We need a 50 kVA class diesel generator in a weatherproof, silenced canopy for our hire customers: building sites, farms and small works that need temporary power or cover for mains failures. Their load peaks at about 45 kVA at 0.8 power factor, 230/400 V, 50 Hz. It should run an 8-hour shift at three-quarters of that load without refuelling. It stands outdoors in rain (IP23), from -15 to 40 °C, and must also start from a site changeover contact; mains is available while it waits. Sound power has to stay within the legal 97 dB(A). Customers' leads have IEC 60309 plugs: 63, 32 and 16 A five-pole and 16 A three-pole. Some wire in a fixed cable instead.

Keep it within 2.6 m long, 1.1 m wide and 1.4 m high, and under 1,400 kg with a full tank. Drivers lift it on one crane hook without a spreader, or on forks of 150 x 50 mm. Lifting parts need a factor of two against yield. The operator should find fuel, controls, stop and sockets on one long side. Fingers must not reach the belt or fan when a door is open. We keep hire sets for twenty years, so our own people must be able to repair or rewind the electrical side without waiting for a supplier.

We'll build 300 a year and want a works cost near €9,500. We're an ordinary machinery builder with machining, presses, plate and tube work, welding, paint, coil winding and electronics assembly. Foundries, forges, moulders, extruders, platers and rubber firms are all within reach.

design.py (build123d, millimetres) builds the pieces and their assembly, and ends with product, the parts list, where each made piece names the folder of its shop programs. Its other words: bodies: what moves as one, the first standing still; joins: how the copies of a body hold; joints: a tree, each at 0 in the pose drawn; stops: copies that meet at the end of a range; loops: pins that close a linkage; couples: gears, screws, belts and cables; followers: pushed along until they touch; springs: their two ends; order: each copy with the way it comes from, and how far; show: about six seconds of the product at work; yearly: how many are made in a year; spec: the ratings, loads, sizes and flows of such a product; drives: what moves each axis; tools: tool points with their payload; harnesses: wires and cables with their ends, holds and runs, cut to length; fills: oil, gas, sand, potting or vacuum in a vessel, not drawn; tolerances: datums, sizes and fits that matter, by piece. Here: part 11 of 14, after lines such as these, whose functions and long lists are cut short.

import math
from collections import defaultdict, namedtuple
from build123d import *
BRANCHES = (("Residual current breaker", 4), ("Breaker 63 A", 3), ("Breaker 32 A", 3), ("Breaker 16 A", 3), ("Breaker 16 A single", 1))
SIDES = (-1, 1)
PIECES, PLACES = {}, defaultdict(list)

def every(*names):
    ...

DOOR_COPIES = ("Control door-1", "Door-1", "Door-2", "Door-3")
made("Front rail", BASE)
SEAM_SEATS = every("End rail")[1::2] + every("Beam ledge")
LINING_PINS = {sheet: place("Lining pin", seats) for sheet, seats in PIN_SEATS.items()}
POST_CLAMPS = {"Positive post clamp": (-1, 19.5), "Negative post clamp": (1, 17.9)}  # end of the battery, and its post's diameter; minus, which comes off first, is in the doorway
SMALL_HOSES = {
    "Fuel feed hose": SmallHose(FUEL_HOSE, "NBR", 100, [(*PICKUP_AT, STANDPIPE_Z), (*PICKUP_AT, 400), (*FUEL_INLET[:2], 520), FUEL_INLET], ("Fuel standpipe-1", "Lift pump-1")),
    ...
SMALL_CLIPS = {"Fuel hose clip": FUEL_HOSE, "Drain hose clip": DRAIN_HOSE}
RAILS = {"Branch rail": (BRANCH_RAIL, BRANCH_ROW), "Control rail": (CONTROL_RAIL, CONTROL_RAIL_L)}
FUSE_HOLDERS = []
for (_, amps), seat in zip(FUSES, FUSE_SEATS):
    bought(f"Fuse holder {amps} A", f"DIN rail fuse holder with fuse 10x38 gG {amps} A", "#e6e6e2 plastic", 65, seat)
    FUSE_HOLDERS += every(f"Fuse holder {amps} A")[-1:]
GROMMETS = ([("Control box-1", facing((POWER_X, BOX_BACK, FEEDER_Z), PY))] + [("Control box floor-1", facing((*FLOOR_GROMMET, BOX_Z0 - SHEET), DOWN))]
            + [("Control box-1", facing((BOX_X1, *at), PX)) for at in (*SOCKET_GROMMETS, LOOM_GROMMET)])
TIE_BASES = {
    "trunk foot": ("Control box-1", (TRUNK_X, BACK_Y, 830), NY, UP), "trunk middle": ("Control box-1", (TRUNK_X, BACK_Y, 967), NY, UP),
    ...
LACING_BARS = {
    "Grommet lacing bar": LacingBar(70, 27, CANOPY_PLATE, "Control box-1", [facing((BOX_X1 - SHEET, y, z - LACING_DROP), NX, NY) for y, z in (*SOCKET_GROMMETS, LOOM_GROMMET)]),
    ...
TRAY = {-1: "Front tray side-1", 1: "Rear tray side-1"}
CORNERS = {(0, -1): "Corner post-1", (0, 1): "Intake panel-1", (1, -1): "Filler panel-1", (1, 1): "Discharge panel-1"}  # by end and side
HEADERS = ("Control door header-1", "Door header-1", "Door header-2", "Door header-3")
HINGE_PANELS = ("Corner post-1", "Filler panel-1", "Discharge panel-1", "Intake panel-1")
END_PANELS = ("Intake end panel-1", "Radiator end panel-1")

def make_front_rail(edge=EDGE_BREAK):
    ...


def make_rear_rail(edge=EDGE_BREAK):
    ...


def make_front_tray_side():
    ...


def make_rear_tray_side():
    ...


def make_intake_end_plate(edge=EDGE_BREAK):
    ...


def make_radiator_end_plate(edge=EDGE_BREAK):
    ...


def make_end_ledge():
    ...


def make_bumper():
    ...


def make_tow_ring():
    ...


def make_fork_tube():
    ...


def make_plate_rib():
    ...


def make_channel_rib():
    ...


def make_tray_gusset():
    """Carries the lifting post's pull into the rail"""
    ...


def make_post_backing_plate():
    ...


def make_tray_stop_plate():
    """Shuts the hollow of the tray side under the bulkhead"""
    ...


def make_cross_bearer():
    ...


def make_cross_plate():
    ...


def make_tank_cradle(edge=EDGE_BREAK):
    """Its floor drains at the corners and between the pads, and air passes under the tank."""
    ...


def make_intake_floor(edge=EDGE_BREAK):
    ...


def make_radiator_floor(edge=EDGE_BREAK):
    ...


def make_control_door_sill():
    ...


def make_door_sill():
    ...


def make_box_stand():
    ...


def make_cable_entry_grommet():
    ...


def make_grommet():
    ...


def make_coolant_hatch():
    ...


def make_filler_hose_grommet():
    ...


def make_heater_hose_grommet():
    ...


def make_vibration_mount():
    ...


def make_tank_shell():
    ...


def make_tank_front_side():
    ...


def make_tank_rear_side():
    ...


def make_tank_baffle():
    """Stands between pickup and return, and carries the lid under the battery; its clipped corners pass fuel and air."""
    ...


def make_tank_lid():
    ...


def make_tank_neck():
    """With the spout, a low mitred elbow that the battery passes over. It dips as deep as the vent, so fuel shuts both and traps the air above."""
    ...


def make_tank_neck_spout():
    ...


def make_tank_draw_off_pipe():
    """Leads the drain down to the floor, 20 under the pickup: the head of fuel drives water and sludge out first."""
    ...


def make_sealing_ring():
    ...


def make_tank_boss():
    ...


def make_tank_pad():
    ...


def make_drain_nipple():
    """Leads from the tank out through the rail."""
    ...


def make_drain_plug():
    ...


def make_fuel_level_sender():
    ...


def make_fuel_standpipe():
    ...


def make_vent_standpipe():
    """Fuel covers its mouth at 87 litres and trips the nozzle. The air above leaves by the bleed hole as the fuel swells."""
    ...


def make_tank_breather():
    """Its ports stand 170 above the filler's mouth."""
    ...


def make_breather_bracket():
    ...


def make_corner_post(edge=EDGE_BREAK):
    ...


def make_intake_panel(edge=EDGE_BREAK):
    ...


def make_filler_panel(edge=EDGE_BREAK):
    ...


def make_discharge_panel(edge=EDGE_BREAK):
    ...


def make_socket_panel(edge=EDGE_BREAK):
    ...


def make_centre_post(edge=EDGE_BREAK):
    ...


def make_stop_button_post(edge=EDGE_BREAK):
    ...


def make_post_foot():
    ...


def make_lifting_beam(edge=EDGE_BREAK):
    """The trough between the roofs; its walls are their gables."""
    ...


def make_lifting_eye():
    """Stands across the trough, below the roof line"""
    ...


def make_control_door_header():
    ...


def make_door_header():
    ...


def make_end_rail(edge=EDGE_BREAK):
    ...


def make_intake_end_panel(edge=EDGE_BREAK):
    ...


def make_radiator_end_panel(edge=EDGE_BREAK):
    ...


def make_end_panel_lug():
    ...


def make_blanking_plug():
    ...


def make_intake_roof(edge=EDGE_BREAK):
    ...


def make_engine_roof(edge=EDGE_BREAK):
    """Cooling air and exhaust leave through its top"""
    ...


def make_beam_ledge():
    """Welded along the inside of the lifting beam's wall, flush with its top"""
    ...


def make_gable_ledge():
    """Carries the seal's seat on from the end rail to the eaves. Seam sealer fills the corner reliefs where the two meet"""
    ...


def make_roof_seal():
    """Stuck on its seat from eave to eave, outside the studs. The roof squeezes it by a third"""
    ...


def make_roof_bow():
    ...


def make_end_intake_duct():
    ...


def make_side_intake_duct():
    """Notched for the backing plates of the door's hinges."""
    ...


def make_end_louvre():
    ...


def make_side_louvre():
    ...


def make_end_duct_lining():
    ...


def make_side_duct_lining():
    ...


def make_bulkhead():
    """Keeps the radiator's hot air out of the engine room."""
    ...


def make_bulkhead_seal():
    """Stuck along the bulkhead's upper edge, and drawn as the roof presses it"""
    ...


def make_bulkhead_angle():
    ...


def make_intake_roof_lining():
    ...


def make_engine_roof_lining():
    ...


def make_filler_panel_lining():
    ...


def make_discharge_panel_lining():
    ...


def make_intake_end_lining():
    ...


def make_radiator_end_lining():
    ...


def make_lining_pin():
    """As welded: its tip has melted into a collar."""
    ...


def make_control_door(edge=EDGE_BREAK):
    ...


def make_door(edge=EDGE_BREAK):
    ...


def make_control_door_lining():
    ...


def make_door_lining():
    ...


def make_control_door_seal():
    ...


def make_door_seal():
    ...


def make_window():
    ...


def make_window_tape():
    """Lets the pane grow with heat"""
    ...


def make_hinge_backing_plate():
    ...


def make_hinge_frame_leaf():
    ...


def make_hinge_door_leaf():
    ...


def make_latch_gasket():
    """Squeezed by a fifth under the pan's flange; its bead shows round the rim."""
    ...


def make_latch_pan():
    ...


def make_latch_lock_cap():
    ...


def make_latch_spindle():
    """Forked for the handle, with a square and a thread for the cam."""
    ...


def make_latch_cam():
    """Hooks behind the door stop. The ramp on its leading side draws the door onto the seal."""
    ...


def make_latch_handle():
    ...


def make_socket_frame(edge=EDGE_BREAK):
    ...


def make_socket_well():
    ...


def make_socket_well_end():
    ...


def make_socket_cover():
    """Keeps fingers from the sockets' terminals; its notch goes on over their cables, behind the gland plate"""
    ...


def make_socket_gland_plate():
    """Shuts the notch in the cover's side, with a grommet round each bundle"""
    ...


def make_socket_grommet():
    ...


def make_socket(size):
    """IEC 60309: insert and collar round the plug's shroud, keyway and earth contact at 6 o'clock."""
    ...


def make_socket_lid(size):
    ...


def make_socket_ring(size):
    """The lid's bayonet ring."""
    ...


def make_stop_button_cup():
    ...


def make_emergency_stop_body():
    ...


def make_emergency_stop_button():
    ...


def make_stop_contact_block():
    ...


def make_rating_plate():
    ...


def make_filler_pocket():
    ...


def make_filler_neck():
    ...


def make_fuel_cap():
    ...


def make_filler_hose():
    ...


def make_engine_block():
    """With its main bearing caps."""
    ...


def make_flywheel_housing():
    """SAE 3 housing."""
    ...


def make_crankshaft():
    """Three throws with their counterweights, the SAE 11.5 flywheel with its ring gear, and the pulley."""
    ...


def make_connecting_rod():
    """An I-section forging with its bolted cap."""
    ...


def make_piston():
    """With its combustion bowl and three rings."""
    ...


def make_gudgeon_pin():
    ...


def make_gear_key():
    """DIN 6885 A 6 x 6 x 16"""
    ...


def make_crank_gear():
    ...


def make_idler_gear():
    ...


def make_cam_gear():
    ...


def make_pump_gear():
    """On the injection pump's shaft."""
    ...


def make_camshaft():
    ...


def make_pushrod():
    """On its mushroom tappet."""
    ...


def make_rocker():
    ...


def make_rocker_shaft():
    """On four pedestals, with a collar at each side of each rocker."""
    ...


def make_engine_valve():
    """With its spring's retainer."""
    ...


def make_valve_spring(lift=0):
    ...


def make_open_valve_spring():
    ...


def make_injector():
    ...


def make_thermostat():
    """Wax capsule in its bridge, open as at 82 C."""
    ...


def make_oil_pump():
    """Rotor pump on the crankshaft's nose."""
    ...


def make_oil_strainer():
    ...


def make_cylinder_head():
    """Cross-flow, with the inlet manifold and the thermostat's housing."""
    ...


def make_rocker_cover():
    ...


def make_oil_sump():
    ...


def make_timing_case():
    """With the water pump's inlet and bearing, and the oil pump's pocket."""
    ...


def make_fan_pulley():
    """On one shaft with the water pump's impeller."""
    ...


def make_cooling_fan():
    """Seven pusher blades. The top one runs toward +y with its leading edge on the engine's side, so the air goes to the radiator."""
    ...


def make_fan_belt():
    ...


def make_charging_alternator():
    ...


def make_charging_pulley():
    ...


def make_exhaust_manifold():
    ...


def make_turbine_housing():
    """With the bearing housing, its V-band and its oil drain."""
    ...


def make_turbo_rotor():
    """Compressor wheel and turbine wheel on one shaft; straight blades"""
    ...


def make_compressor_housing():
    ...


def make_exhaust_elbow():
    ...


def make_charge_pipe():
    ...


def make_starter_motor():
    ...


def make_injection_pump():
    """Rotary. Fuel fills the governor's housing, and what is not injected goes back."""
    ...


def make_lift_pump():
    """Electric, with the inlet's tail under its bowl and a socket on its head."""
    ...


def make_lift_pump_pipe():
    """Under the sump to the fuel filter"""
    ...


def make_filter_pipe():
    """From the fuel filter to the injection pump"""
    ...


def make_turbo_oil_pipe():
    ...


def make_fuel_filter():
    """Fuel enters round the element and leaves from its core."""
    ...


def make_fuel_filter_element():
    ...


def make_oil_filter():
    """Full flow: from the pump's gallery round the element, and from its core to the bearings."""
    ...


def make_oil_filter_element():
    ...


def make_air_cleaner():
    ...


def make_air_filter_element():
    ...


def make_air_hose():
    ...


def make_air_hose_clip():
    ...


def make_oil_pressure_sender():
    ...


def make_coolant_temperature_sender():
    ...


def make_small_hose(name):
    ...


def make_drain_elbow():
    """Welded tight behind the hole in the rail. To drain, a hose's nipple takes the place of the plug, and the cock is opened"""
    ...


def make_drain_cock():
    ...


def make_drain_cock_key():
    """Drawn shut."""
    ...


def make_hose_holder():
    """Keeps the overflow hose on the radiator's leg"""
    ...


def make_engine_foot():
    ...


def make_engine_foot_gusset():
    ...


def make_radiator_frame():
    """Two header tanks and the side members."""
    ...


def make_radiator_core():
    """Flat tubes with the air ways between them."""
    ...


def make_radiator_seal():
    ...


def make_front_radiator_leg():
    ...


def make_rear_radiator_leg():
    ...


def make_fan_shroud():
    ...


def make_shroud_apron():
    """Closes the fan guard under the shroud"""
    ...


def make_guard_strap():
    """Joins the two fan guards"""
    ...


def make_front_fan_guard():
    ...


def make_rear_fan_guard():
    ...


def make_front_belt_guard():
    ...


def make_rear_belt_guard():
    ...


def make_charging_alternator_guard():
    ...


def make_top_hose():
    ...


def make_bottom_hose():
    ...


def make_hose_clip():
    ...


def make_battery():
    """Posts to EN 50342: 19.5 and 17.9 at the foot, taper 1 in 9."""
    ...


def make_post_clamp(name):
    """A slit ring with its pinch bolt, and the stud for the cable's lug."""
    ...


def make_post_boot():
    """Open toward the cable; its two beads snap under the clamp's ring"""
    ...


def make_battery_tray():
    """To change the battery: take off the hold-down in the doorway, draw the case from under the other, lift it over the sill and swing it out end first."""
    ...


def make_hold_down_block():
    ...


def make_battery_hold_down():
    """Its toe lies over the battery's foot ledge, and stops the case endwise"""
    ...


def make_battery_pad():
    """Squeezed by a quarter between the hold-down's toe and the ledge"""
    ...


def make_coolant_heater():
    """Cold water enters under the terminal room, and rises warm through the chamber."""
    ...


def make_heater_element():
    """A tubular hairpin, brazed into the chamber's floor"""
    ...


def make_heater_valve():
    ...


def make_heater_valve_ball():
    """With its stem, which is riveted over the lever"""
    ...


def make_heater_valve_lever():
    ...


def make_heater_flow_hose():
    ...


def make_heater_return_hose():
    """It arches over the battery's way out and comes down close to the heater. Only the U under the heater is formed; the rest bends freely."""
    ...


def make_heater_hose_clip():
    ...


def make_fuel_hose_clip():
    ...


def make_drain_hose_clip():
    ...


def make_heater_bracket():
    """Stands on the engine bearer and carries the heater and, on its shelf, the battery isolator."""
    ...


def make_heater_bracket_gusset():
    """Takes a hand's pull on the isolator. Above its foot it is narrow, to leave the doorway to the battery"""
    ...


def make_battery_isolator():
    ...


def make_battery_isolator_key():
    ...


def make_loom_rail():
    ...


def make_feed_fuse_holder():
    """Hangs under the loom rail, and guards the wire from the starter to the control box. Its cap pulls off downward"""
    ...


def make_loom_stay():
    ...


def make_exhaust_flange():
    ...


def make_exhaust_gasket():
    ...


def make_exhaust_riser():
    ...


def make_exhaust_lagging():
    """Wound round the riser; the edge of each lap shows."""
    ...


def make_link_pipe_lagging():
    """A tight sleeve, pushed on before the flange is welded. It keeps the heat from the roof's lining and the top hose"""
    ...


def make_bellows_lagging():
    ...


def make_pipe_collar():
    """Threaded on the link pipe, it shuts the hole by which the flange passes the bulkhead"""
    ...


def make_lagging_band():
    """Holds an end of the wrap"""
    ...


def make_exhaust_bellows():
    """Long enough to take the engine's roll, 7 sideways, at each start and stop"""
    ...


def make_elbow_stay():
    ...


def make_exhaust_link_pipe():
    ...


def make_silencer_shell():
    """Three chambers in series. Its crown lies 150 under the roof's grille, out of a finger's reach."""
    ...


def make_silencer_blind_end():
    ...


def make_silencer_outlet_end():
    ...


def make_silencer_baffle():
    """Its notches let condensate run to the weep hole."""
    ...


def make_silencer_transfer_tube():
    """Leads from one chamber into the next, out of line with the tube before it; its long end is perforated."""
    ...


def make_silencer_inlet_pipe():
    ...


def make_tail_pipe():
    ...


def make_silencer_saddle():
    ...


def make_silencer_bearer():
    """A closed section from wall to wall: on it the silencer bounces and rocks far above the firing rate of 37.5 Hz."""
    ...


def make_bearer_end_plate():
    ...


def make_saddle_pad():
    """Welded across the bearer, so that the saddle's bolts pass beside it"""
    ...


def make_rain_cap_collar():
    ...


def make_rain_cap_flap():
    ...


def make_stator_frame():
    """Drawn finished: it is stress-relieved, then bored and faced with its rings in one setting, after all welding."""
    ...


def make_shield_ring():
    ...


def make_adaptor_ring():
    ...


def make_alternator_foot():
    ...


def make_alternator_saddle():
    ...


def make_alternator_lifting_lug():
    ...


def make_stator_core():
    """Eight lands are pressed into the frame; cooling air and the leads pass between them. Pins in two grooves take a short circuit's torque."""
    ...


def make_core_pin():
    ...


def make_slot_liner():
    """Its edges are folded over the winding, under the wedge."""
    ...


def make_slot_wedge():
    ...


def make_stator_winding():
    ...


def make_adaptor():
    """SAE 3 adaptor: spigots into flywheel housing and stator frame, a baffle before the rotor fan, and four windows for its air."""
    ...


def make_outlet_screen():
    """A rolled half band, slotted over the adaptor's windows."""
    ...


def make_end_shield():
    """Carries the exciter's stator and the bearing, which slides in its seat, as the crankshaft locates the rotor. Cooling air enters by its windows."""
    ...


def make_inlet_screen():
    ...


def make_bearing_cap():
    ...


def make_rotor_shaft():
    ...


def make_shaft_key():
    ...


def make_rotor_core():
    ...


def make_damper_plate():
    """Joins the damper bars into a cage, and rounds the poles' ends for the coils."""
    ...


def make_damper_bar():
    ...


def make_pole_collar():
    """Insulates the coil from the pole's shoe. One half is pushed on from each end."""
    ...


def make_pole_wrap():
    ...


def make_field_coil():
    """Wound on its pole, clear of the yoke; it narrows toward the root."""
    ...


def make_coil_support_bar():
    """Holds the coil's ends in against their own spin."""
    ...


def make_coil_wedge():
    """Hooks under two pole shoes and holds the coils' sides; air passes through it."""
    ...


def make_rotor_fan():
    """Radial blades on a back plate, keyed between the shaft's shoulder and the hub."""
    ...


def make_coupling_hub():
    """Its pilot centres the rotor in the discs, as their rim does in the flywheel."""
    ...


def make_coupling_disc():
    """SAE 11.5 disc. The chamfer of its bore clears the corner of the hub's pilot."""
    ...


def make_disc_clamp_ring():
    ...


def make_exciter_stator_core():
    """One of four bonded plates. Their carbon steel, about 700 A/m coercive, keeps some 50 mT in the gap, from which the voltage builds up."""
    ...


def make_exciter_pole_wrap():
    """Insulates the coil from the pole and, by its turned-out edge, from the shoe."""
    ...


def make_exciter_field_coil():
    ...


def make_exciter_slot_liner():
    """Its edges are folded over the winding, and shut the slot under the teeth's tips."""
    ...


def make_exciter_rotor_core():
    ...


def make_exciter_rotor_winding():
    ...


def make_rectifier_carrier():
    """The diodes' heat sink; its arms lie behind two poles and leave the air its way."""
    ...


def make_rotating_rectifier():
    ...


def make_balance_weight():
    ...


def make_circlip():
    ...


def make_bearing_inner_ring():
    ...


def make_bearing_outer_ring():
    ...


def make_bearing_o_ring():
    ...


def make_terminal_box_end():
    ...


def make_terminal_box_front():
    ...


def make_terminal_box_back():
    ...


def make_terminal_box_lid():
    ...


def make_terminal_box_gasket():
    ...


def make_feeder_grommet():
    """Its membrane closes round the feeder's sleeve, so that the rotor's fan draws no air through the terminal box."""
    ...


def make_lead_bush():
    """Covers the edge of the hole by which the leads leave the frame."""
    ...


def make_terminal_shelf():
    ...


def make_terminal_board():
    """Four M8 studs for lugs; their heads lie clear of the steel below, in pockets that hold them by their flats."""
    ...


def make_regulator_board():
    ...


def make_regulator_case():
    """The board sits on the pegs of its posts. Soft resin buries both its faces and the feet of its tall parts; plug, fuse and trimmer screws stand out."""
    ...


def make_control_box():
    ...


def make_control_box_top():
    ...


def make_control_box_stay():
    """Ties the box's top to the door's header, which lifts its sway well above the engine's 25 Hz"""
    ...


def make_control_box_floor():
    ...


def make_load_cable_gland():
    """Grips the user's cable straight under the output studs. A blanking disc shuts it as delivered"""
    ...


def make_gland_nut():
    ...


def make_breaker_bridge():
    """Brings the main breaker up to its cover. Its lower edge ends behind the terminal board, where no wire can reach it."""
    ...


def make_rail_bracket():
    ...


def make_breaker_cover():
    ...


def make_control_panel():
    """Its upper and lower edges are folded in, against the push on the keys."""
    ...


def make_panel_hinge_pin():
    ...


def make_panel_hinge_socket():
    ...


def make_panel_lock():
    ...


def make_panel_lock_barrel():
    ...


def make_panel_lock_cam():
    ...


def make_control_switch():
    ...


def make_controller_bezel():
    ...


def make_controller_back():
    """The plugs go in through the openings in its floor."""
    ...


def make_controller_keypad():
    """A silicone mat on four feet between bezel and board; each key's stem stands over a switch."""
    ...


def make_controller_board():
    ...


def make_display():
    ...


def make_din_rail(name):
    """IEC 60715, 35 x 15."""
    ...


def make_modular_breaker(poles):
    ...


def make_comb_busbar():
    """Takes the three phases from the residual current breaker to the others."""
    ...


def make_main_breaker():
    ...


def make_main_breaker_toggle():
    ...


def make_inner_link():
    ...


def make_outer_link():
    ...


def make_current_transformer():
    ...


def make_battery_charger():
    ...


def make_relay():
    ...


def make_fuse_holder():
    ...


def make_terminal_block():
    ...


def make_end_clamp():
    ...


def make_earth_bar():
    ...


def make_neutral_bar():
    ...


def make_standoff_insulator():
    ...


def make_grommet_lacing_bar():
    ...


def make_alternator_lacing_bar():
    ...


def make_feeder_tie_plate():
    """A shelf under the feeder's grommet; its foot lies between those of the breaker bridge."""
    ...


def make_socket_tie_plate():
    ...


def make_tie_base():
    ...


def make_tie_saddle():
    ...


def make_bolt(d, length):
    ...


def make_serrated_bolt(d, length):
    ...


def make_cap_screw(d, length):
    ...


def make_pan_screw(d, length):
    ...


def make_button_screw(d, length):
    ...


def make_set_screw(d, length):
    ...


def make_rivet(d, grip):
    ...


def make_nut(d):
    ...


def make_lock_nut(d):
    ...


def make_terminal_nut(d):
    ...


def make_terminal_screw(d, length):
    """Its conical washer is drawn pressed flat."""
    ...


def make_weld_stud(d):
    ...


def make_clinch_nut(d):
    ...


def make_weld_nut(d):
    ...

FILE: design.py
def copies(name, piece):
    return [at * piece for at in PLACES[name]]


if __name__ == "__main__":
    assembly = Compound(children=[
        *copies("Front rail", make_front_rail()),  # Front rail
        *copies("Rear rail", make_rear_rail()),  # Rear rail
        *copies("Front tray side", make_front_tray_side()),  # Front tray side
        *copies("Rear tray side", make_rear_tray_side()),  # Rear tray side
        *copies("Intake end plate", make_intake_end_plate()),  # Intake end plate
        *copies("Radiator end plate", make_radiator_end_plate()),  # Radiator end plate
        *copies("End ledge", make_end_ledge()),  # End ledge
        *copies("Bumper", make_bumper()),  # Bumper
        *copies("Tow ring", make_tow_ring()),  # Tow ring
        *copies("Fork tube", make_fork_tube()),  # Fork tube
        *copies("Plate rib", make_plate_rib()),  # Plate rib
        *copies("Channel rib", make_channel_rib()),  # Channel rib
        *copies("Tray gusset", make_tray_gusset()),  # Tray gusset
        *copies("Post backing plate", make_post_backing_plate()),  # Post backing plate
        *copies("Tray stop plate", make_tray_stop_plate()),  # Tray stop plate
        *copies("Cross bearer", make_cross_bearer()),  # Cross bearer
        *copies("Cross plate", make_cross_plate()),  # Cross plate
        *copies("Tank cradle", make_tank_cradle()),  # Tank cradle
        *copies("Intake floor", make_intake_floor()),  # Intake floor
        *copies("Radiator floor", make_radiator_floor()),  # Radiator floor
        *copies("Control door sill", make_control_door_sill()),  # Control door sill
        *copies("Door sill", make_door_sill()),  # Door sill
        *copies("Box stand", make_box_stand()),  # Box stand
        *copies("Cable entry grommet", make_cable_entry_grommet()),  # Cable entry grommet
        *copies("Tank shell", make_tank_shell()),  # Tank shell
        *copies("Tank front side", make_tank_front_side()),  # Tank front side
        *copies("Tank rear side", make_tank_rear_side()),  # Tank rear side
        *copies("Tank baffle", make_tank_baffle()),  # Tank baffle
        *copies("Tank lid", make_tank_lid()),  # Tank lid
        *copies("Tank neck", make_tank_neck()),  # Tank neck
        *copies("Tank neck spout", make_tank_neck_spout()),  # Tank neck spout
        *copies("Tank draw-off pipe", make_tank_draw_off_pipe()),  # Tank draw-off pipe
        *copies("Sealing ring", make_sealing_ring()),  # Sealing ring
        *copies("Vent standpipe", make_vent_standpipe()),  # Vent standpipe
        *copies("Breather bracket", make_breather_bracket()),  # Breather bracket
        *copies("Tank boss", make_tank_boss()),  # Tank boss
        *copies("Tank pad", make_tank_pad()),  # Tank pad
        *copies("Drain nipple", make_drain_nipple()),  # Drain nipple
        *copies("Drain plug", make_drain_plug()),  # Drain plug
        *copies("Fuel level sender", make_fuel_level_sender()),  # Fuel level sender
        *copies("Fuel standpipe", make_fuel_standpipe()),  # Fuel standpipe
        *copies("Tank breather", make_tank_breather()),  # Tank breather
        *copies("Vibration mount", make_vibration_mount()),  # Vibration mount
        *copies("Corner post", make_corner_post()),  # Corner post
        *copies("Intake panel", make_intake_panel()),  # Intake panel
        *copies("Filler panel", make_filler_panel()),  # Filler panel
        *copies("Discharge panel", make_discharge_panel()),  # Discharge panel
        *copies("Socket panel", make_socket_panel()),  # Socket panel
        *copies("Centre post", make_centre_post()),  # Centre post
        *copies("Stop button post", make_stop_button_post()),  # Stop button post
        *copies("Post foot", make_post_foot()),  # Post foot
        *copies("Lifting beam", make_lifting_beam()),  # Lifting beam
        *copies("Lifting eye", make_lifting_eye()),  # Lifting eye
        *copies("Control door header", make_control_door_header()),  # Control door header
        *copies("Door header", make_door_header()),  # Door header
        *copies("End rail", make_end_rail()),  # End rail
        *copies("Intake end panel", make_intake_end_panel()),  # Intake end panel
        *copies("Radiator end panel", make_radiator_end_panel()),  # Radiator end panel
        *copies("End panel lug", make_end_panel_lug()),  # End panel lug
        *copies("Blanking plug", make_blanking_plug()),  # Blanking plug
        *copies("Intake roof", make_intake_roof()),  # Intake roof
        *copies("Engine roof", make_engine_roof()),  # Engine roof
        *copies("Beam ledge", make_beam_ledge()),  # Beam ledge
        *copies("Gable ledge", make_gable_ledge()),  # Gable ledge
        *copies("Roof seal", make_roof_seal()),  # Roof seal
        *copies("Coolant hatch", make_coolant_hatch()),  # Coolant hatch
        *copies("Roof bow", make_roof_bow()),  # Roof bow
        *copies("End intake duct", make_end_intake_duct()),  # End intake duct
        *copies("Side intake duct", make_side_intake_duct()),  # Side intake duct
        *copies("End louvre", make_end_louvre()),  # End louvre
        *copies("Side louvre", make_side_louvre()),  # Side louvre
        *copies("Bulkhead", make_bulkhead()),  # Bulkhead
        *copies("Bulkhead seal", make_bulkhead_seal()),  # Bulkhead seal
        *copies("Filler hose grommet", make_filler_hose_grommet()),  # Filler hose grommet
        *copies("Bulkhead angle", make_bulkhead_angle()),  # Bulkhead angle
        *copies("End duct lining", make_end_duct_lining()),  # End duct lining
        *copies("Side duct lining", make_side_duct_lining()),  # Side duct lining
        *copies("Intake roof lining", make_intake_roof_lining()),  # Intake roof lining
        *copies("Engine roof lining", make_engine_roof_lining()),  # Engine roof lining
        *copies("Filler panel lining", make_filler_panel_lining()),  # Filler panel lining
        *copies("Discharge panel lining", make_discharge_panel_lining()),  # Discharge panel lining
        *copies("Intake end lining", make_intake_end_lining()),  # Intake end lining
        *copies("Radiator end lining", make_radiator_end_lining()),  # Radiator end lining
        *copies("Lining pin", make_lining_pin()),  # Lining pin
        *copies("Control door", make_control_door()),  # Control door
        *copies("Door", make_door()),  # Door
        *copies("Control door lining", make_control_door_lining()),  # Control door lining
        *copies("Door lining", make_door_lining()),  # Door lining
        *copies("Window", make_window()),  # Window
        *copies("Window tape", make_window_tape()),  # Window tape
        *copies("Control door seal", make_control_door_seal()),  # Control door seal
        *copies("Door seal", make_door_seal()),  # Door seal
        *copies("Hinge frame leaf", make_hinge_frame_leaf()),  # Hinge frame leaf
        *copies("Hinge door leaf", make_hinge_door_leaf()),  # Hinge door leaf
        *copies("Hinge backing plate", make_hinge_backing_plate()),  # Hinge backing plate
        *copies("Latch pan", make_latch_pan()),  # Latch pan
        *copies("Latch gasket", make_latch_gasket()),  # Latch gasket
        *copies("Latch lock cap", make_latch_lock_cap()),  # Latch lock cap
        *copies("Latch spindle", make_latch_spindle()),  # Latch spindle
        *copies("Latch handle", make_latch_handle()),  # Latch handle
        *copies("Latch cam", make_latch_cam()),  # Latch cam
        *copies("Socket frame", make_socket_frame()),  # Socket frame
        *copies("Socket well", make_socket_well()),  # Socket well
        *copies("Socket well end", make_socket_well_end()),  # Socket well end
        *copies("Socket cover", make_socket_cover()),  # Socket cover
        *copies("Socket gland plate", make_socket_gland_plate()),  # Socket gland plate
        *copies("Socket grommet", make_socket_grommet()),  # Socket grommet
        *copies("Socket 16A3", make_socket("16A3")),  # Socket 16A3
        *copies("Socket lid 16A3", make_socket_lid("16A3")),  # Socket lid 16A3
        *copies("Socket ring 16A3", make_socket_ring("16A3")),  # Socket ring 16A3
        *copies("Socket 16A5", make_socket("16A5")),  # Socket 16A5
        *copies("Socket lid 16A5", make_socket_lid("16A5")),  # Socket lid 16A5
        *copies("Socket ring 16A5", make_socket_ring("16A5")),  # Socket ring 16A5
        *copies("Socket 32A5", make_socket("32A5")),  # Socket 32A5
        *copies("Socket lid 32A5", make_socket_lid("32A5")),  # Socket lid 32A5
        *copies("Socket ring 32A5", make_socket_ring("32A5")),  # Socket ring 32A5
        *copies("Socket 63A5", make_socket("63A5")),  # Socket 63A5
        *copies("Socket lid 63A5", make_socket_lid("63A5")),  # Socket lid 63A5
        *copies("Socket ring 63A5", make_socket_ring("63A5")),  # Socket ring 63A5
        *copies("Stop button cup", make_stop_button_cup()),  # Stop button cup
        *copies("Emergency stop body", make_emergency_stop_body()),  # Emergency stop body
        *copies("Emergency stop button", make_emergency_stop_button()),  # Emergency stop button
        *copies("Stop contact block", make_stop_contact_block()),  # Stop contact block
        *copies("Rating plate", make_rating_plate()),  # Rating plate
        *copies("Filler pocket", make_filler_pocket()),  # Filler pocket
        *copies("Filler neck", make_filler_neck()),  # Filler neck
        *copies("Fuel cap", make_fuel_cap()),  # Fuel cap
        *copies("Filler hose", make_filler_hose()),  # Filler hose
        *copies("Engine block", make_engine_block()),  # Engine block
        *copies("Flywheel housing", make_flywheel_housing()),  # Flywheel housing
        *copies("Cylinder head", make_cylinder_head()),  # Cylinder head
        *copies("Rocker cover", make_rocker_cover()),  # Rocker cover
        *copies("Oil sump", make_oil_sump()),  # Oil sump
        *copies("Timing case", make_timing_case()),  # Timing case
        *copies("Crankshaft", make_crankshaft()),  # Crankshaft
        *copies("Camshaft", make_camshaft()),  # Camshaft
        *copies("Rocker shaft", make_rocker_shaft()),  # Rocker shaft
        *copies("Oil pump", make_oil_pump()),  # Oil pump
        *copies("Oil strainer", make_oil_strainer()),  # Oil strainer
        *copies("Thermostat", make_thermostat()),  # Thermostat
        *copies("Exhaust manifold", make_exhaust_manifold()),  # Exhaust manifold
        *copies("Turbine housing", make_turbine_housing()),  # Turbine housing
        *copies("Turbo rotor", make_turbo_rotor()),  # Turbo rotor
        *copies("Compressor housing", make_compressor_housing()),  # Compressor housing
        *copies("Exhaust elbow", make_exhaust_elbow()),  # Exhaust elbow
        *copies("Charge pipe", make_charge_pipe()),  # Charge pipe
        *copies("Starter motor", make_starter_motor()),  # Starter motor
        *copies("Charging alternator", make_charging_alternator()),  # Charging alternator
        *copies("Charging pulley", make_charging_pulley()),  # Charging pulley
        *copies("Fan pulley", make_fan_pulley()),  # Fan pulley
        *copies("Cooling fan", make_cooling_fan()),  # Cooling fan
        *copies("Injection pump", make_injection_pump()),  # Injection pump
        *copies("Lift pump", make_lift_pump()),  # Lift pump
        *copies("Fuel filter", make_fuel_filter()),  # Fuel filter
        *copies("Oil filter", make_oil_filter()),  # Oil filter
        *copies("Lift pump pipe", make_lift_pump_pipe()),  # Lift pump pipe
        *copies("Filter pipe", make_filter_pipe()),  # Filter pipe
        *copies("Turbo oil pipe", make_turbo_oil_pipe()),  # Turbo oil pipe
        *copies("Air cleaner", make_air_cleaner()),  # Air cleaner
        *copies("Air hose", make_air_hose()),  # Air hose
        *copies("Fuel filter element", make_fuel_filter_element()),  # Fuel filter element
        *copies("Oil filter element", make_oil_filter_element()),  # Oil filter element
        *copies("Air filter element", make_air_filter_element()),  # Air filter element
        *copies("Connecting rod", make_connecting_rod()),  # Connecting rod
        *copies("Piston", make_piston()),  # Piston
        *copies("Gudgeon pin", make_gudgeon_pin()),  # Gudgeon pin
        *copies("Pushrod", make_pushrod()),  # Pushrod
        *copies("Rocker", make_rocker()),  # Rocker
        *copies("Engine valve", make_engine_valve()),  # Engine valve
        *copies("Valve spring", make_valve_spring()),  # Valve spring
        *copies("Open valve spring", make_open_valve_spring()),  # Open valve spring
        *copies("Injector", make_injector()),  # Injector
        *copies("Crank gear", make_crank_gear()),  # Crank gear
        *copies("Idler gear", make_idler_gear()),  # Idler gear
        *copies("Cam gear", make_cam_gear()),  # Cam gear
        *copies("Pump gear", make_pump_gear()),  # Pump gear
        *copies("Gear key", make_gear_key()),  # Gear key
        *copies("Fan belt", make_fan_belt()),  # Fan belt
        *copies("Engine foot", make_engine_foot()),  # Engine foot
        *copies("Engine foot gusset", make_engine_foot_gusset()),  # Engine foot gusset
        *copies("Radiator frame", make_radiator_frame()),  # Radiator frame
        *copies("Radiator core", make_radiator_core()),  # Radiator core
        *copies("Radiator seal", make_radiator_seal()),  # Radiator seal
        *copies("Front radiator leg", make_front_radiator_leg()),  # Front radiator leg
        *copies("Rear radiator leg", make_rear_radiator_leg()),  # Rear radiator leg
        *copies("Fan shroud", make_fan_shroud()),  # Fan shroud
        *copies("Shroud apron", make_shroud_apron()),  # Shroud apron
        *copies("Front fan guard", make_front_fan_guard()),  # Front fan guard
        *copies("Rear fan guard", make_rear_fan_guard()),  # Rear fan guard
        *copies("Guard strap", make_guard_strap()),  # Guard strap
        *copies("Front belt guard", make_front_belt_guard()),  # Front belt guard
        *copies("Rear belt guard", make_rear_belt_guard()),  # Rear belt guard
        *copies("Charging alternator guard", make_charging_alternator_guard()),  # Charging alternator guard
        *copies("Top hose", make_top_hose()),  # Top hose
        *copies("Bottom hose", make_bottom_hose()),  # Bottom hose
        *copies("Hose clip", make_hose_clip()),  # Hose clip
        *copies("Battery tray", make_battery_tray()),  # Battery tray
        *copies("Hold-down block", make_hold_down_block()),  # Hold-down block
        *copies("Battery hold-down", make_battery_hold_down()),  # Battery hold-down
        *copies("Battery pad", make_battery_pad()),  # Battery pad
        *copies("Battery", make_battery()),  # Battery
        *copies("Positive post clamp", make_post_clamp("Positive post clamp")),  # Positive post clamp
        *copies("Negative post clamp", make_post_clamp("Negative post clamp")),  # Negative post clamp
        *copies("Post boot", make_post_boot()),  # Post boot
        *copies("Heater bracket", make_heater_bracket()),  # Heater bracket
        *copies("Heater bracket gusset", make_heater_bracket_gusset()),  # Heater bracket gusset
        *copies("Heater hose grommet", make_heater_hose_grommet()),  # Heater hose grommet
        *copies("Coolant heater", make_coolant_heater()),  # Coolant heater
        *copies("Heater element", make_heater_element()),  # Heater element
        *copies("Heater valve", make_heater_valve()),  # Heater valve
        *copies("Heater valve ball", make_heater_valve_ball()),  # Heater valve ball
        *copies("Heater valve lever", make_heater_valve_lever()),  # Heater valve lever
        *copies("Heater flow hose", make_heater_flow_hose()),  # Heater flow hose
        *copies("Heater return hose", make_heater_return_hose()),  # Heater return hose
        *copies("Heater hose clip", make_heater_hose_clip()),  # Heater hose clip
        *copies("Battery isolator", make_battery_isolator()),  # Battery isolator
        *copies("Battery isolator key", make_battery_isolator_key()),  # Battery isolator key
        *copies("Loom rail", make_loom_rail()),  # Loom rail
        *copies("Loom stay", make_loom_stay()),  # Loom stay
        *copies("Feed fuse holder", make_feed_fuse_holder()),  # Feed fuse holder
        *copies("Drain elbow", make_drain_elbow()),  # Drain elbow
        *copies("Drain cock", make_drain_cock()),  # Drain cock
        *copies("Drain cock key", make_drain_cock_key()),  # Drain cock key
        *copies("Fuel feed hose", make_small_hose("Fuel feed hose")),  # Fuel feed hose
        *copies("Fuel return hose", make_small_hose("Fuel return hose")),  # Fuel return hose
        *copies("Oil drain hose", make_small_hose("Oil drain hose")),  # Oil drain hose
        *copies("Coolant drain hose", make_small_hose("Coolant drain hose")),  # Coolant drain hose
        *copies("Overflow hose", make_small_hose("Overflow hose")),  # Overflow hose
        *copies("Tank vent hose", make_small_hose("Tank vent hose")),  # Tank vent hose
        *copies("Fuel hose clip", make_fuel_hose_clip()),  # Fuel hose clip
        *copies("Drain hose clip", make_drain_hose_clip()),  # Drain hose clip
        *copies("Hose holder", make_hose_holder()),  # Hose holder
        *copies("Air hose clip", make_air_hose_clip()),  # Air hose clip
        *copies("Oil pressure sender", make_oil_pressure_sender()),  # Oil pressure sender
        *copies("Coolant temperature sender", make_coolant_temperature_sender()),  # Coolant temperature sender
        *copies("Elbow stay", make_elbow_stay()),  # Elbow stay
        *copies("Exhaust flange", make_exhaust_flange()),  # Exhaust flange
        *copies("Exhaust gasket", make_exhaust_gasket()),  # Exhaust gasket
        *copies("Exhaust riser", make_exhaust_riser()),  # Exhaust riser
        *copies("Exhaust bellows", make_exhaust_bellows()),  # Exhaust bellows
        *copies("Exhaust link pipe", make_exhaust_link_pipe()),  # Exhaust link pipe
        *copies("Exhaust lagging", make_exhaust_lagging()),  # Exhaust lagging
        *copies("Link pipe lagging", make_link_pipe_lagging()),  # Link pipe lagging
        *copies("Bellows lagging", make_bellows_lagging()),  # Bellows lagging
        *copies("Pipe collar", make_pipe_collar()),  # Pipe collar
        *copies("Lagging band", make_lagging_band()),  # Lagging band
        *copies("Silencer shell", make_silencer_shell()),  # Silencer shell
        *copies("Silencer blind end", make_silencer_blind_end()),  # Silencer blind end
        *copies("Silencer outlet end", make_silencer_outlet_end()),  # Silencer outlet end
        *copies("Silencer baffle", make_silencer_baffle()),  # Silencer baffle
        *copies("Silencer transfer tube", make_silencer_transfer_tube()),  # Silencer transfer tube
        *copies("Silencer inlet pipe", make_silencer_inlet_pipe()),  # Silencer inlet pipe
        *copies("Tail pipe", make_tail_pipe()),  # Tail pipe
        *copies("Silencer saddle", make_silencer_saddle()),  # Silencer saddle
        *copies("Silencer bearer", make_silencer_bearer()),  # Silencer bearer
        *copies("Bearer end plate", make_bearer_end_plate()),  # Bearer end plate
        *copies("Saddle pad", make_saddle_pad()),  # Saddle pad
        *copies("Rain cap collar", make_rain_cap_collar()),  # Rain cap collar
        *copies("Rain cap flap", make_rain_cap_flap()),  # Rain cap flap
        *copies("Stator frame", make_stator_frame()),  # Stator frame
        *copies("Shield ring", make_shield_ring()),  # Shield ring
        *copies("Adaptor ring", make_adaptor_ring()),  # Adaptor ring
        *copies("Alternator foot", make_alternator_foot()),  # Alternator foot
        *copies("Alternator saddle", make_alternator_saddle()),  # Alternator saddle
        *copies("Alternator lifting lug", make_alternator_lifting_lug()),  # Alternator lifting lug
        *copies("Stator core", make_stator_core()),  # Stator core
        *copies("Core pin", make_core_pin()),  # Core pin
        *copies("Slot liner", make_slot_liner()),  # Slot liner
        *copies("Slot wedge", make_slot_wedge()),  # Slot wedge
        *copies("Stator winding", make_stator_winding()),  # Stator winding
        *copies("Adaptor", make_adaptor()),  # Adaptor
        *copies("Outlet screen", make_outlet_screen()),  # Outlet screen
        *copies("End shield", make_end_shield()),  # End shield
        *copies("Inlet screen", make_inlet_screen()),  # Inlet screen
        *copies("Bearing cap", make_bearing_cap()),  # Bearing cap
        *copies("Rotor shaft", make_rotor_shaft()),  # Rotor shaft
        *copies("Rotor core", make_rotor_core()),  # Rotor core
        *copies("Damper plate", make_damper_plate()),  # Damper plate
        *copies("Damper bar", make_damper_bar()),  # Damper bar
        *copies("Pole collar", make_pole_collar()),  # Pole collar
        *copies("Pole wrap", make_pole_wrap()),  # Pole wrap
        *copies("Field coil", make_field_coil()),  # Field coil
        *copies("Coil support bar", make_coil_support_bar()),  # Coil support bar
        *copies("Coil wedge", make_coil_wedge()),  # Coil wedge
        *copies("Rotor fan", make_rotor_fan()),  # Rotor fan
        *copies("Coupling hub", make_coupling_hub()),  # Coupling hub
        *copies("Coupling disc", make_coupling_disc()),  # Coupling disc
        *copies("Disc clamp ring", make_disc_clamp_ring()),  # Disc clamp ring
        *copies("Shaft key", make_shaft_key()),  # Shaft key
        *copies("Exciter stator core", make_exciter_stator_core()),  # Exciter stator core
        *copies("Exciter field coil", make_exciter_field_coil()),  # Exciter field coil
        *copies("Exciter pole wrap", make_exciter_pole_wrap()),  # Exciter pole wrap
        *copies("Exciter slot liner", make_exciter_slot_liner()),  # Exciter slot liner
        *copies("Exciter rotor core", make_exciter_rotor_core()),  # Exciter rotor core
        *copies("Exciter rotor winding", make_exciter_rotor_winding()),  # Exciter rotor winding
        *copies("Rectifier carrier", make_rectifier_carrier()),  # Rectifier carrier
        *copies("Rotating rectifier", make_rotating_rectifier()),  # Rotating rectifier
        *copies("Balance weight", make_balance_weight()),  # Balance weight
        *copies("Circlip", make_circlip()),  # Circlip
        *copies("Bearing inner ring", make_bearing_inner_ring()),  # Bearing inner ring
        *copies("Bearing outer ring", make_bearing_outer_ring()),  # Bearing outer ring
        *copies("Bearing O-ring", make_bearing_o_ring()),  # Bearing O-ring
        *copies("Terminal box end", make_terminal_box_end()),  # Terminal box end
        *copies("Terminal box front", make_terminal_box_front()),  # Terminal box front
        *copies("Terminal box back", make_terminal_box_back()),  # Terminal box back
        *copies("Terminal box lid", make_terminal_box_lid()),  # Terminal box lid
        *copies("Terminal box gasket", make_terminal_box_gasket()),  # Terminal box gasket
        *copies("Feeder grommet", make_feeder_grommet()),  # Feeder grommet
        *copies("Terminal shelf", make_terminal_shelf()),  # Terminal shelf
        *copies("Lead bush", make_lead_bush()),  # Lead bush
        *copies("Regulator board", make_regulator_board()),  # Regulator board
        *copies("Regulator case", make_regulator_case()),  # Regulator case
        *copies("Control box", make_control_box()),  # Control box
        *copies("Control box top", make_control_box_top()),  # Control box top
        *copies("Control box floor", make_control_box_floor()),  # Control box floor
        *copies("Control box stay", make_control_box_stay()),  # Control box stay
        *copies("Load cable gland", make_load_cable_gland()),  # Load cable gland
        *copies("Gland nut", make_gland_nut()),  # Gland nut
        *copies("Breaker bridge", make_breaker_bridge()),  # Breaker bridge
        *copies("Rail bracket", make_rail_bracket()),  # Rail bracket
        *copies("Breaker cover", make_breaker_cover()),  # Breaker cover
        *copies("Control panel", make_control_panel()),  # Control panel
        *copies("Panel hinge pin", make_panel_hinge_pin()),  # Panel hinge pin
        *copies("Panel hinge socket", make_panel_hinge_socket()),  # Panel hinge socket
        *copies("Panel lock", make_panel_lock()),  # Panel lock
        *copies("Panel lock barrel", make_panel_lock_barrel()),  # Panel lock barrel
        *copies("Panel lock cam", make_panel_lock_cam()),  # Panel lock cam
        *copies("Control switch", make_control_switch()),  # Control switch
        *copies("Controller bezel", make_controller_bezel()),  # Controller bezel
        *copies("Controller back", make_controller_back()),  # Controller back
        *copies("Controller keypad", make_controller_keypad()),  # Controller keypad
        *copies("Controller board", make_controller_board()),  # Controller board
        *copies("Display", make_display()),  # Display
        *copies("Branch rail", make_din_rail("Branch rail")),  # Branch rail
        *copies("Control rail", make_din_rail("Control rail")),  # Control rail
        *copies("Main breaker", make_main_breaker()),  # Main breaker
        *copies("Main breaker toggle", make_main_breaker_toggle()),  # Main breaker toggle
        *copies("Residual current breaker", make_modular_breaker(4)),  # Residual current breaker
        *copies("Breaker 63 A", make_modular_breaker(3)),  # Breaker 63 A
        *copies("Breaker 32 A", make_modular_breaker(3)),  # Breaker 32 A
        *copies("Breaker 16 A", make_modular_breaker(3)),  # Breaker 16 A
        *copies("Breaker 16 A single", make_modular_breaker(1)),  # Breaker 16 A single
        *copies("Comb busbar", make_comb_busbar()),  # Comb busbar
        *copies("Current transformer", make_current_transformer()),  # Current transformer
        *copies("Battery charger", make_battery_charger()),  # Battery charger
        *copies("Relay", make_relay()),  # Relay

        *copies("Fuse holder 10 A", make_fuse_holder()),  # Fuse holder 10 A
        *copies("Fuse holder 2 A", make_fuse_holder()),  # Fuse holder 2 A
        *copies("Fuse holder 16 A", make_fuse_holder()),  # Fuse holder 16 A
        *copies("Terminal block", make_terminal_block()),  # Terminal block
        *copies("End clamp", make_end_clamp()),  # End clamp
        *copies("Terminal board", make_terminal_board()),  # Terminal board
        *copies("Inner link", make_inner_link()),  # Inner link
        *copies("Outer link", make_outer_link()),  # Outer link
        *copies("Earth bar", make_earth_bar()),  # Earth bar
        *copies("Neutral bar", make_neutral_bar()),  # Neutral bar
        *copies("Standoff insulator", make_standoff_insulator()),  # Standoff insulator
        *copies("Grommet", make_grommet()),  # Grommet
        *copies("Tie base", make_tie_base()),  # Tie base
        *copies("Tie saddle", make_tie_saddle()),  # Tie saddle
        *copies("Grommet lacing bar", make_grommet_lacing_bar()),  # Grommet lacing bar
        *copies("Feeder tie plate", make_feeder_tie_plate()),  # Feeder tie plate
        *copies("Socket tie plate", make_socket_tie_plate()),  # Socket tie plate
        *copies("Alternator lacing bar", make_alternator_lacing_bar()),  # Alternator lacing bar
        *copies("Weld nut M8", make_weld_nut(8)),  # Weld nut M8
        *copies("Weld stud M6", make_weld_stud(6)),  # Weld stud M6
        *copies("Weld stud M8", make_weld_stud(8)),  # Weld stud M8
        *copies("Metal lock nut M8", make_nut(8)),  # Metal lock nut M8
        *copies("Serrated bolt M8x16", make_serrated_bolt(8, 16)),  # Serrated bolt M8x16
        *copies("Terminal nut M4", make_terminal_nut(4)),  # Terminal nut M4
        *copies("Terminal nut M6", make_terminal_nut(6)),  # Terminal nut M6
        *copies("Terminal nut M8", make_terminal_nut(8)),  # Terminal nut M8
        *copies("Terminal screw M6x16", make_terminal_screw(6, 16)),  # Terminal screw M6x16
        *copies("Terminal screw M8x16", make_terminal_screw(8, 16)),  # Terminal screw M8x16
        *copies("Bolt M6x16", make_bolt(6, 16)),  # Bolt M6x16
        *copies("Clinch nut M6", make_clinch_nut(6)),  # Clinch nut M6
        *copies("Lock nut M12", make_lock_nut(12)),  # Lock nut M12
        *copies("Bolt M12x30", make_bolt(12, 30)),  # Bolt M12x30
        *copies("Bolt M8x20", make_bolt(8, 20)),  # Bolt M8x20
        *copies("Button screw M6x16", make_button_screw(6, 16)),  # Button screw M6x16
        *copies("Lock nut M6", make_lock_nut(6)),  # Lock nut M6
        *copies("Pan screw M6x12", make_pan_screw(6, 12)),  # Pan screw M6x12
        *copies("Button screw M5x12", make_button_screw(5, 12)),  # Button screw M5x12
        *copies("Lock nut M5", make_lock_nut(5)),  # Lock nut M5
        *copies("Clinch nut M5", make_clinch_nut(5)),  # Clinch nut M5
        *copies("Rivet 4x4", make_rivet(4, 4)),  # Rivet 4x4
        *copies("Pan screw M4x12", make_pan_screw(4, 12)),  # Pan screw M4x12
        *copies("Clinch nut M4", make_clinch_nut(4)),  # Clinch nut M4
        *copies("Rivet 3x3", make_rivet(3, 3)),  # Rivet 3x3
        *copies("Lock nut M4", make_lock_nut(4)),  # Lock nut M4
        *copies("Nut M8", make_nut(8)),  # Nut M8
        *copies("Bolt M8x35", make_bolt(8, 35)),  # Bolt M8x35
        *copies("Pan screw M4x16", make_pan_screw(4, 16)),  # Pan screw M4x16
        *copies("Cap screw M10x35", make_cap_screw(10, 35)),  # Cap screw M10x35
        *copies("Cap screw M10x20", make_cap_screw(10, 20)),  # Cap screw M10x20
        *copies("Cap screw M5x50", make_cap_screw(5, 50)),  # Cap screw M5x50
        *copies("Set screw M5x16", make_set_screw(5, 16)),  # Set screw M5x16
        *copies("Bolt M6x30", make_bolt(6, 30)),  # Bolt M6x30
        *copies("Tapping screw 2.9x9.5", make_pan_screw(2.9, 9.5)),  # Tapping screw 2.9x9.5
        *copies("Tapping screw 2.9x13", make_pan_screw(2.9, 13)),  # Tapping screw 2.9x13
    ])

# ======================================================================================================================
# Joins
# ======================================================================================================================
JOINS = []


def join(how, first, *others):
    JOINS.extend([other, first, how] for other in others)


def join_pairs(how, firsts, seconds):
    JOINS.extend([a, b, how] for a, b in zip(firsts, seconds))


# MIG seams of the base and the tank
for k, (web, tray) in enumerate((("Front rail-1", TRAY[-1]), ("Rear rail-1", TRAY[1]))):
    ribs = every("Channel rib" if k else "Plate rib")
    join("weld", web, tray, *ribs, *every("Fork tube", "Tank cradle", "Intake floor", "Radiator floor", "Intake end plate", "Radiator end plate", "Cross plate"),
         *every("Tow ring")[2 * k:2 * k + 2], f"Bumper-{k + 1}", f"Bumper-{4 - k}", f"Drain elbow-{k + 1}")
    join("weld", tray, *ribs, *every("Cross bearer", "End ledge", "Intake end plate", "Radiator end plate"), *every("Tray gusset")[2 * k:2 * k + 2],
         *every("Control door sill", "Door sill")[2 * k:2 * k + 2], f"Tray stop plate-{k + 1}")
    join("weld", f"Post backing plate-{k + 1}", tray, *every("Tray gusset")[2 * k:2 * k + 2])
join("weld", "Intake end plate-1", "End ledge-1", "Intake floor-1", "Bumper-1", "Bumper-2")
join("weld", "Radiator end plate-1", "End ledge-2", "Radiator floor-1", "Bumper-3", "Bumper-4")
join("weld", "Tank cradle-1", "Intake floor-1", "Radiator floor-1")
join("weld", "Front rail-1", *every("Box stand"))
join("weld", "Tank shell-1", *every("Tank front side", "Tank rear side", "Tank baffle", "Tank lid"))
join("weld", "Tank lid-1", *every("Tank front side", "Tank rear side", "Tank neck", "Battery tray"), *every("Tank boss")[:4])
join("weld", "Tank rear side-1", "Tank boss-5", "Tank draw-off pipe-1")
join("weld", "Tank neck-1", "Tank neck spout-1")
join("glue", "Tank cradle-1", *every("Tank pad"))
join("snap", "Intake end plate-1", "Cable entry grommet-1")
# Canopy: MIG on the lifting frame and the socket well, spot welds on ducts, bow and angles
join("weld", "Lifting beam-1", *every("Stop button post", "Centre post", "Lifting eye", "Beam ledge"))
join_pairs("weld", every("Gable ledge"), CORNERS.values())
join_pairs("glue", every("Roof seal"), SEAM_SEATS)
join_pairs("weld", every("Post foot"), every("Stop button post", "Centre post"))
join("weld", "Centre post-1", "Breather bracket-1")
for k, panel in enumerate(END_PANELS):
    join("weld", panel, *every("End panel lug")[4 * k:4 * k + 4])
    join("snap", panel, *every("Blanking plug")[4 * k:4 * k + 4])
join("weld", "End intake duct-1", *every("Intake end panel", "End louvre"))
join("weld", "Side intake duct-1", *every("Intake panel", "Side louvre"))
join_pairs("weld", every("Roof bow", "Bulkhead angle"), every("Intake roof", "Filler panel", "Discharge panel"))
join("weld", "Socket well-1", *every("Socket frame", "Socket well end", "Socket gland plate"))
join("snap", "Socket gland plate-1", *every("Socket grommet"))
join("weld", "Socket frame-1", *every("Socket well end"))
join_pairs("snap", every("Coolant hatch", "Filler hose grommet"), every("Engine roof", "Bulkhead"))
join("glue", "Intake roof-1", *every("Intake roof lining"))
join("glue", "Bulkhead-1", "Bulkhead seal-1")
for sheet, pins in LINING_PINS.items():
    join("weld", sheet, *pins)
join_pairs("glue", every("End duct lining", "Side duct lining", "Engine roof lining", "Filler panel lining", "Discharge panel lining", "Intake end lining", "Radiator end lining", "Radiator seal"),
           every("End intake duct", "Side intake duct", "Engine roof", "Filler panel", "Discharge panel", "Intake end panel", "Radiator end panel", "Bulkhead"))
DOOR_LININGS, DOOR_SEALS = every("Control door lining", "Door lining"), every("Control door seal", "Door seal")
join_pairs("glue", DOOR_LININGS, DOOR_COPIES)
join_pairs("glue", DOOR_SEALS * 2, HINGE_PANELS + HEADERS)
join("glue", "Window tape-1", "Control door-1", "Window-1")
# Engine services
for k, foot in enumerate(every("Engine foot")):
    join("weld", foot, *every("Engine foot gusset")[2 * k:2 * k + 2])
join_pairs("weld", every("Front belt guard", "Rear belt guard", "Shroud apron"), every("Front fan guard", "Rear fan guard", "Fan shroud"))
HOSE_ENDS = [copy for copy in every("Top hose", "Bottom hose", "Filler hose", "Heater flow hose", "Heater return hose") for _ in SIDES]
# Hoses are pushed over beaded tails, which are drawn plain, and held by their clips
join_pairs("press", HOSE_ENDS, every("Cylinder head", "Radiator frame", "Timing case", "Radiator frame", "Tank neck spout", "Filler neck")
           + ["Heater valve-1", "Coolant heater-1", "Coolant heater-1", "Heater valve-2"])
join_pairs("clamp", every("Hose clip", "Heater hose clip"), HOSE_ENDS)
for name, row in SMALL_HOSES.items():
    join("press", f"{name}-1", *row.ends)
for name, size in SMALL_CLIPS.items():
    join_pairs("clamp", every(name), [f"{line}-1" for line, row in SMALL_HOSES.items() if row.size == size for _ in row.ends])
join("clamp", "Air hose-1", *every("Air hose clip"))
join("glue", "Rear radiator leg-1", *every("Hose holder"))
join("snap", "Overflow hose-1", *every("Hose holder"))
join("clamp", "Battery-1", *every(*POST_CLAMPS))
join("snap", "Positive post clamp-1", "Post boot-1")
join("weld", "Battery tray-1", *every("Hold-down block"))
join_pairs("glue", every("Battery pad"), every("Battery hold-down"))
join("weld", "Heater bracket-1", "Heater bracket gusset-1")
join("snap", "Heater bracket-1", "Heater hose grommet-1")
EXHAUST_LINE = ["Exhaust flange-1", "Exhaust riser-1", "Exhaust bellows-1", "Exhaust link pipe-1", "Exhaust flange-2"]
join_pairs("weld", EXHAUST_LINE, EXHAUST_LINE[1:])
join("weld", "Silencer shell-1", *every("Silencer blind end", "Silencer outlet end", "Silencer baffle", "Silencer inlet pipe", "Silencer saddle"))
join_pairs("weld", every("Silencer transfer tube"), every("Silencer baffle"))
join("weld", "Silencer bearer-1", *every("Bearer end plate", "Saddle pad"))
join_pairs("weld", ["Tail pipe-1", "Exhaust flange-3"], every("Silencer outlet end", "Silencer inlet pipe"))
join("clamp", "Tail pipe-1", "Rain cap collar-1")
join_pairs("clamp", every("Lagging band"), [wrap for wrap in every("Exhaust lagging", "Link pipe lagging") for _ in SIDES])
join_pairs("press", every("Link pipe lagging", "Bellows lagging"), every("Exhaust link pipe", "Exhaust bellows"))  # knitted sleeves, pushed on by hand
join("weld", "Stator frame-1", *every("Shield ring", "Adaptor ring", "Alternator saddle", "Alternator lifting lug", "Terminal box end"))
join("weld", "Alternator foot-1", *every("Alternator saddle"))
for wall in every("Terminal box end"):
    join("weld", wall, *every("Terminal box front", "Terminal box back", "Terminal shelf"))
for end_ring in every("Damper plate"):  # TIG
    join("weld", end_ring, *every("Damper bar"))
join("press", "End shield-1", *every("Exciter stator core"))
join("press", "Stator frame-1", *every("Stator core", "Core pin"))
join("press", "Rotor shaft-1", *every("Rotor core", "Exciter rotor core", "Rectifier carrier", "Rotor fan", "Coupling hub", "Bearing inner ring", "Shaft key"))
join("snap", "Rotor shaft-1", "Circlip-1")
join("press", "Bearing O-ring-1", "End shield-1", "Bearing outer ring-1")  # squeezed by a fifth; the outer ring slides in it as the shaft warms
join("glue", "Stator frame-1", "Lead bush-1")
join("glue", "Regulator case-1", "Regulator board-1")  # by its potting
join("glue", "Terminal box lid-1", "Terminal box gasket-1")
join("snap", "Terminal box front-1", "Feeder grommet-1")
join("glue", "Stator core-1", *every("Slot liner", "Slot wedge"))
join("glue", "Stator winding-1", *every("Slot liner"))
join("glue", "Rotor core-1", *every("Pole collar", "Pole wrap", "Coil wedge", "Damper plate"))
join_pairs("glue", every("Field coil"), every("Pole wrap"))
join_pairs("glue", every("Field coil") * 2, every("Pole collar"))
join_pairs("glue", every("Coil support bar") * 2, [collar for collar in every("Pole collar") for _ in SIDES])
for piece in every("Exciter rotor core", "Exciter rotor winding"):
    join("glue", piece, *every("Exciter slot liner"))
join_pairs("glue", every("Exciter stator core"), every("Exciter stator core")[1:])
join("glue", "Exciter stator core-1", *every("Exciter pole wrap"))
join_pairs("glue", every("Exciter field coil"), every("Exciter pole wrap"))
# Control box
RAIL_DEVICES = (every(*[name for name, _ in BRANCHES]), every("Battery charger", "Relay", "Terminal block", "End clamp") + FUSE_HOLDERS)
join("weld", "Control box-1", *every("Control box top", "Control box floor", "Panel hinge pin"))
join("weld", "Control panel-1", *every("Panel hinge socket"))
join("weld", HEADERS[0], *every("Control box stay"))
join("snap", "Control panel-1", "Panel lock-1", "Control switch-1")
join("solder", "Controller board-1", "Display-1")
for din_rail, devices in zip(every(*RAILS), RAIL_DEVICES):
    join("snap", din_rail, *devices)
join("press", "Comb busbar-1", *RAIL_DEVICES[0])  # its pins are plugged into spring jaws
join_pairs("snap", every("Grommet"), [wall for wall, _ in GROMMETS])
join_pairs("glue", every("Tie base"), [wall for wall, *_ in TIE_BASES.values()])
for name, row in LACING_BARS.items():
    join("weld", row.wall, *every(name))
join_pairs("weld", every("Feeder tie plate", "Socket tie plate"), every("Control box", "Socket well"))
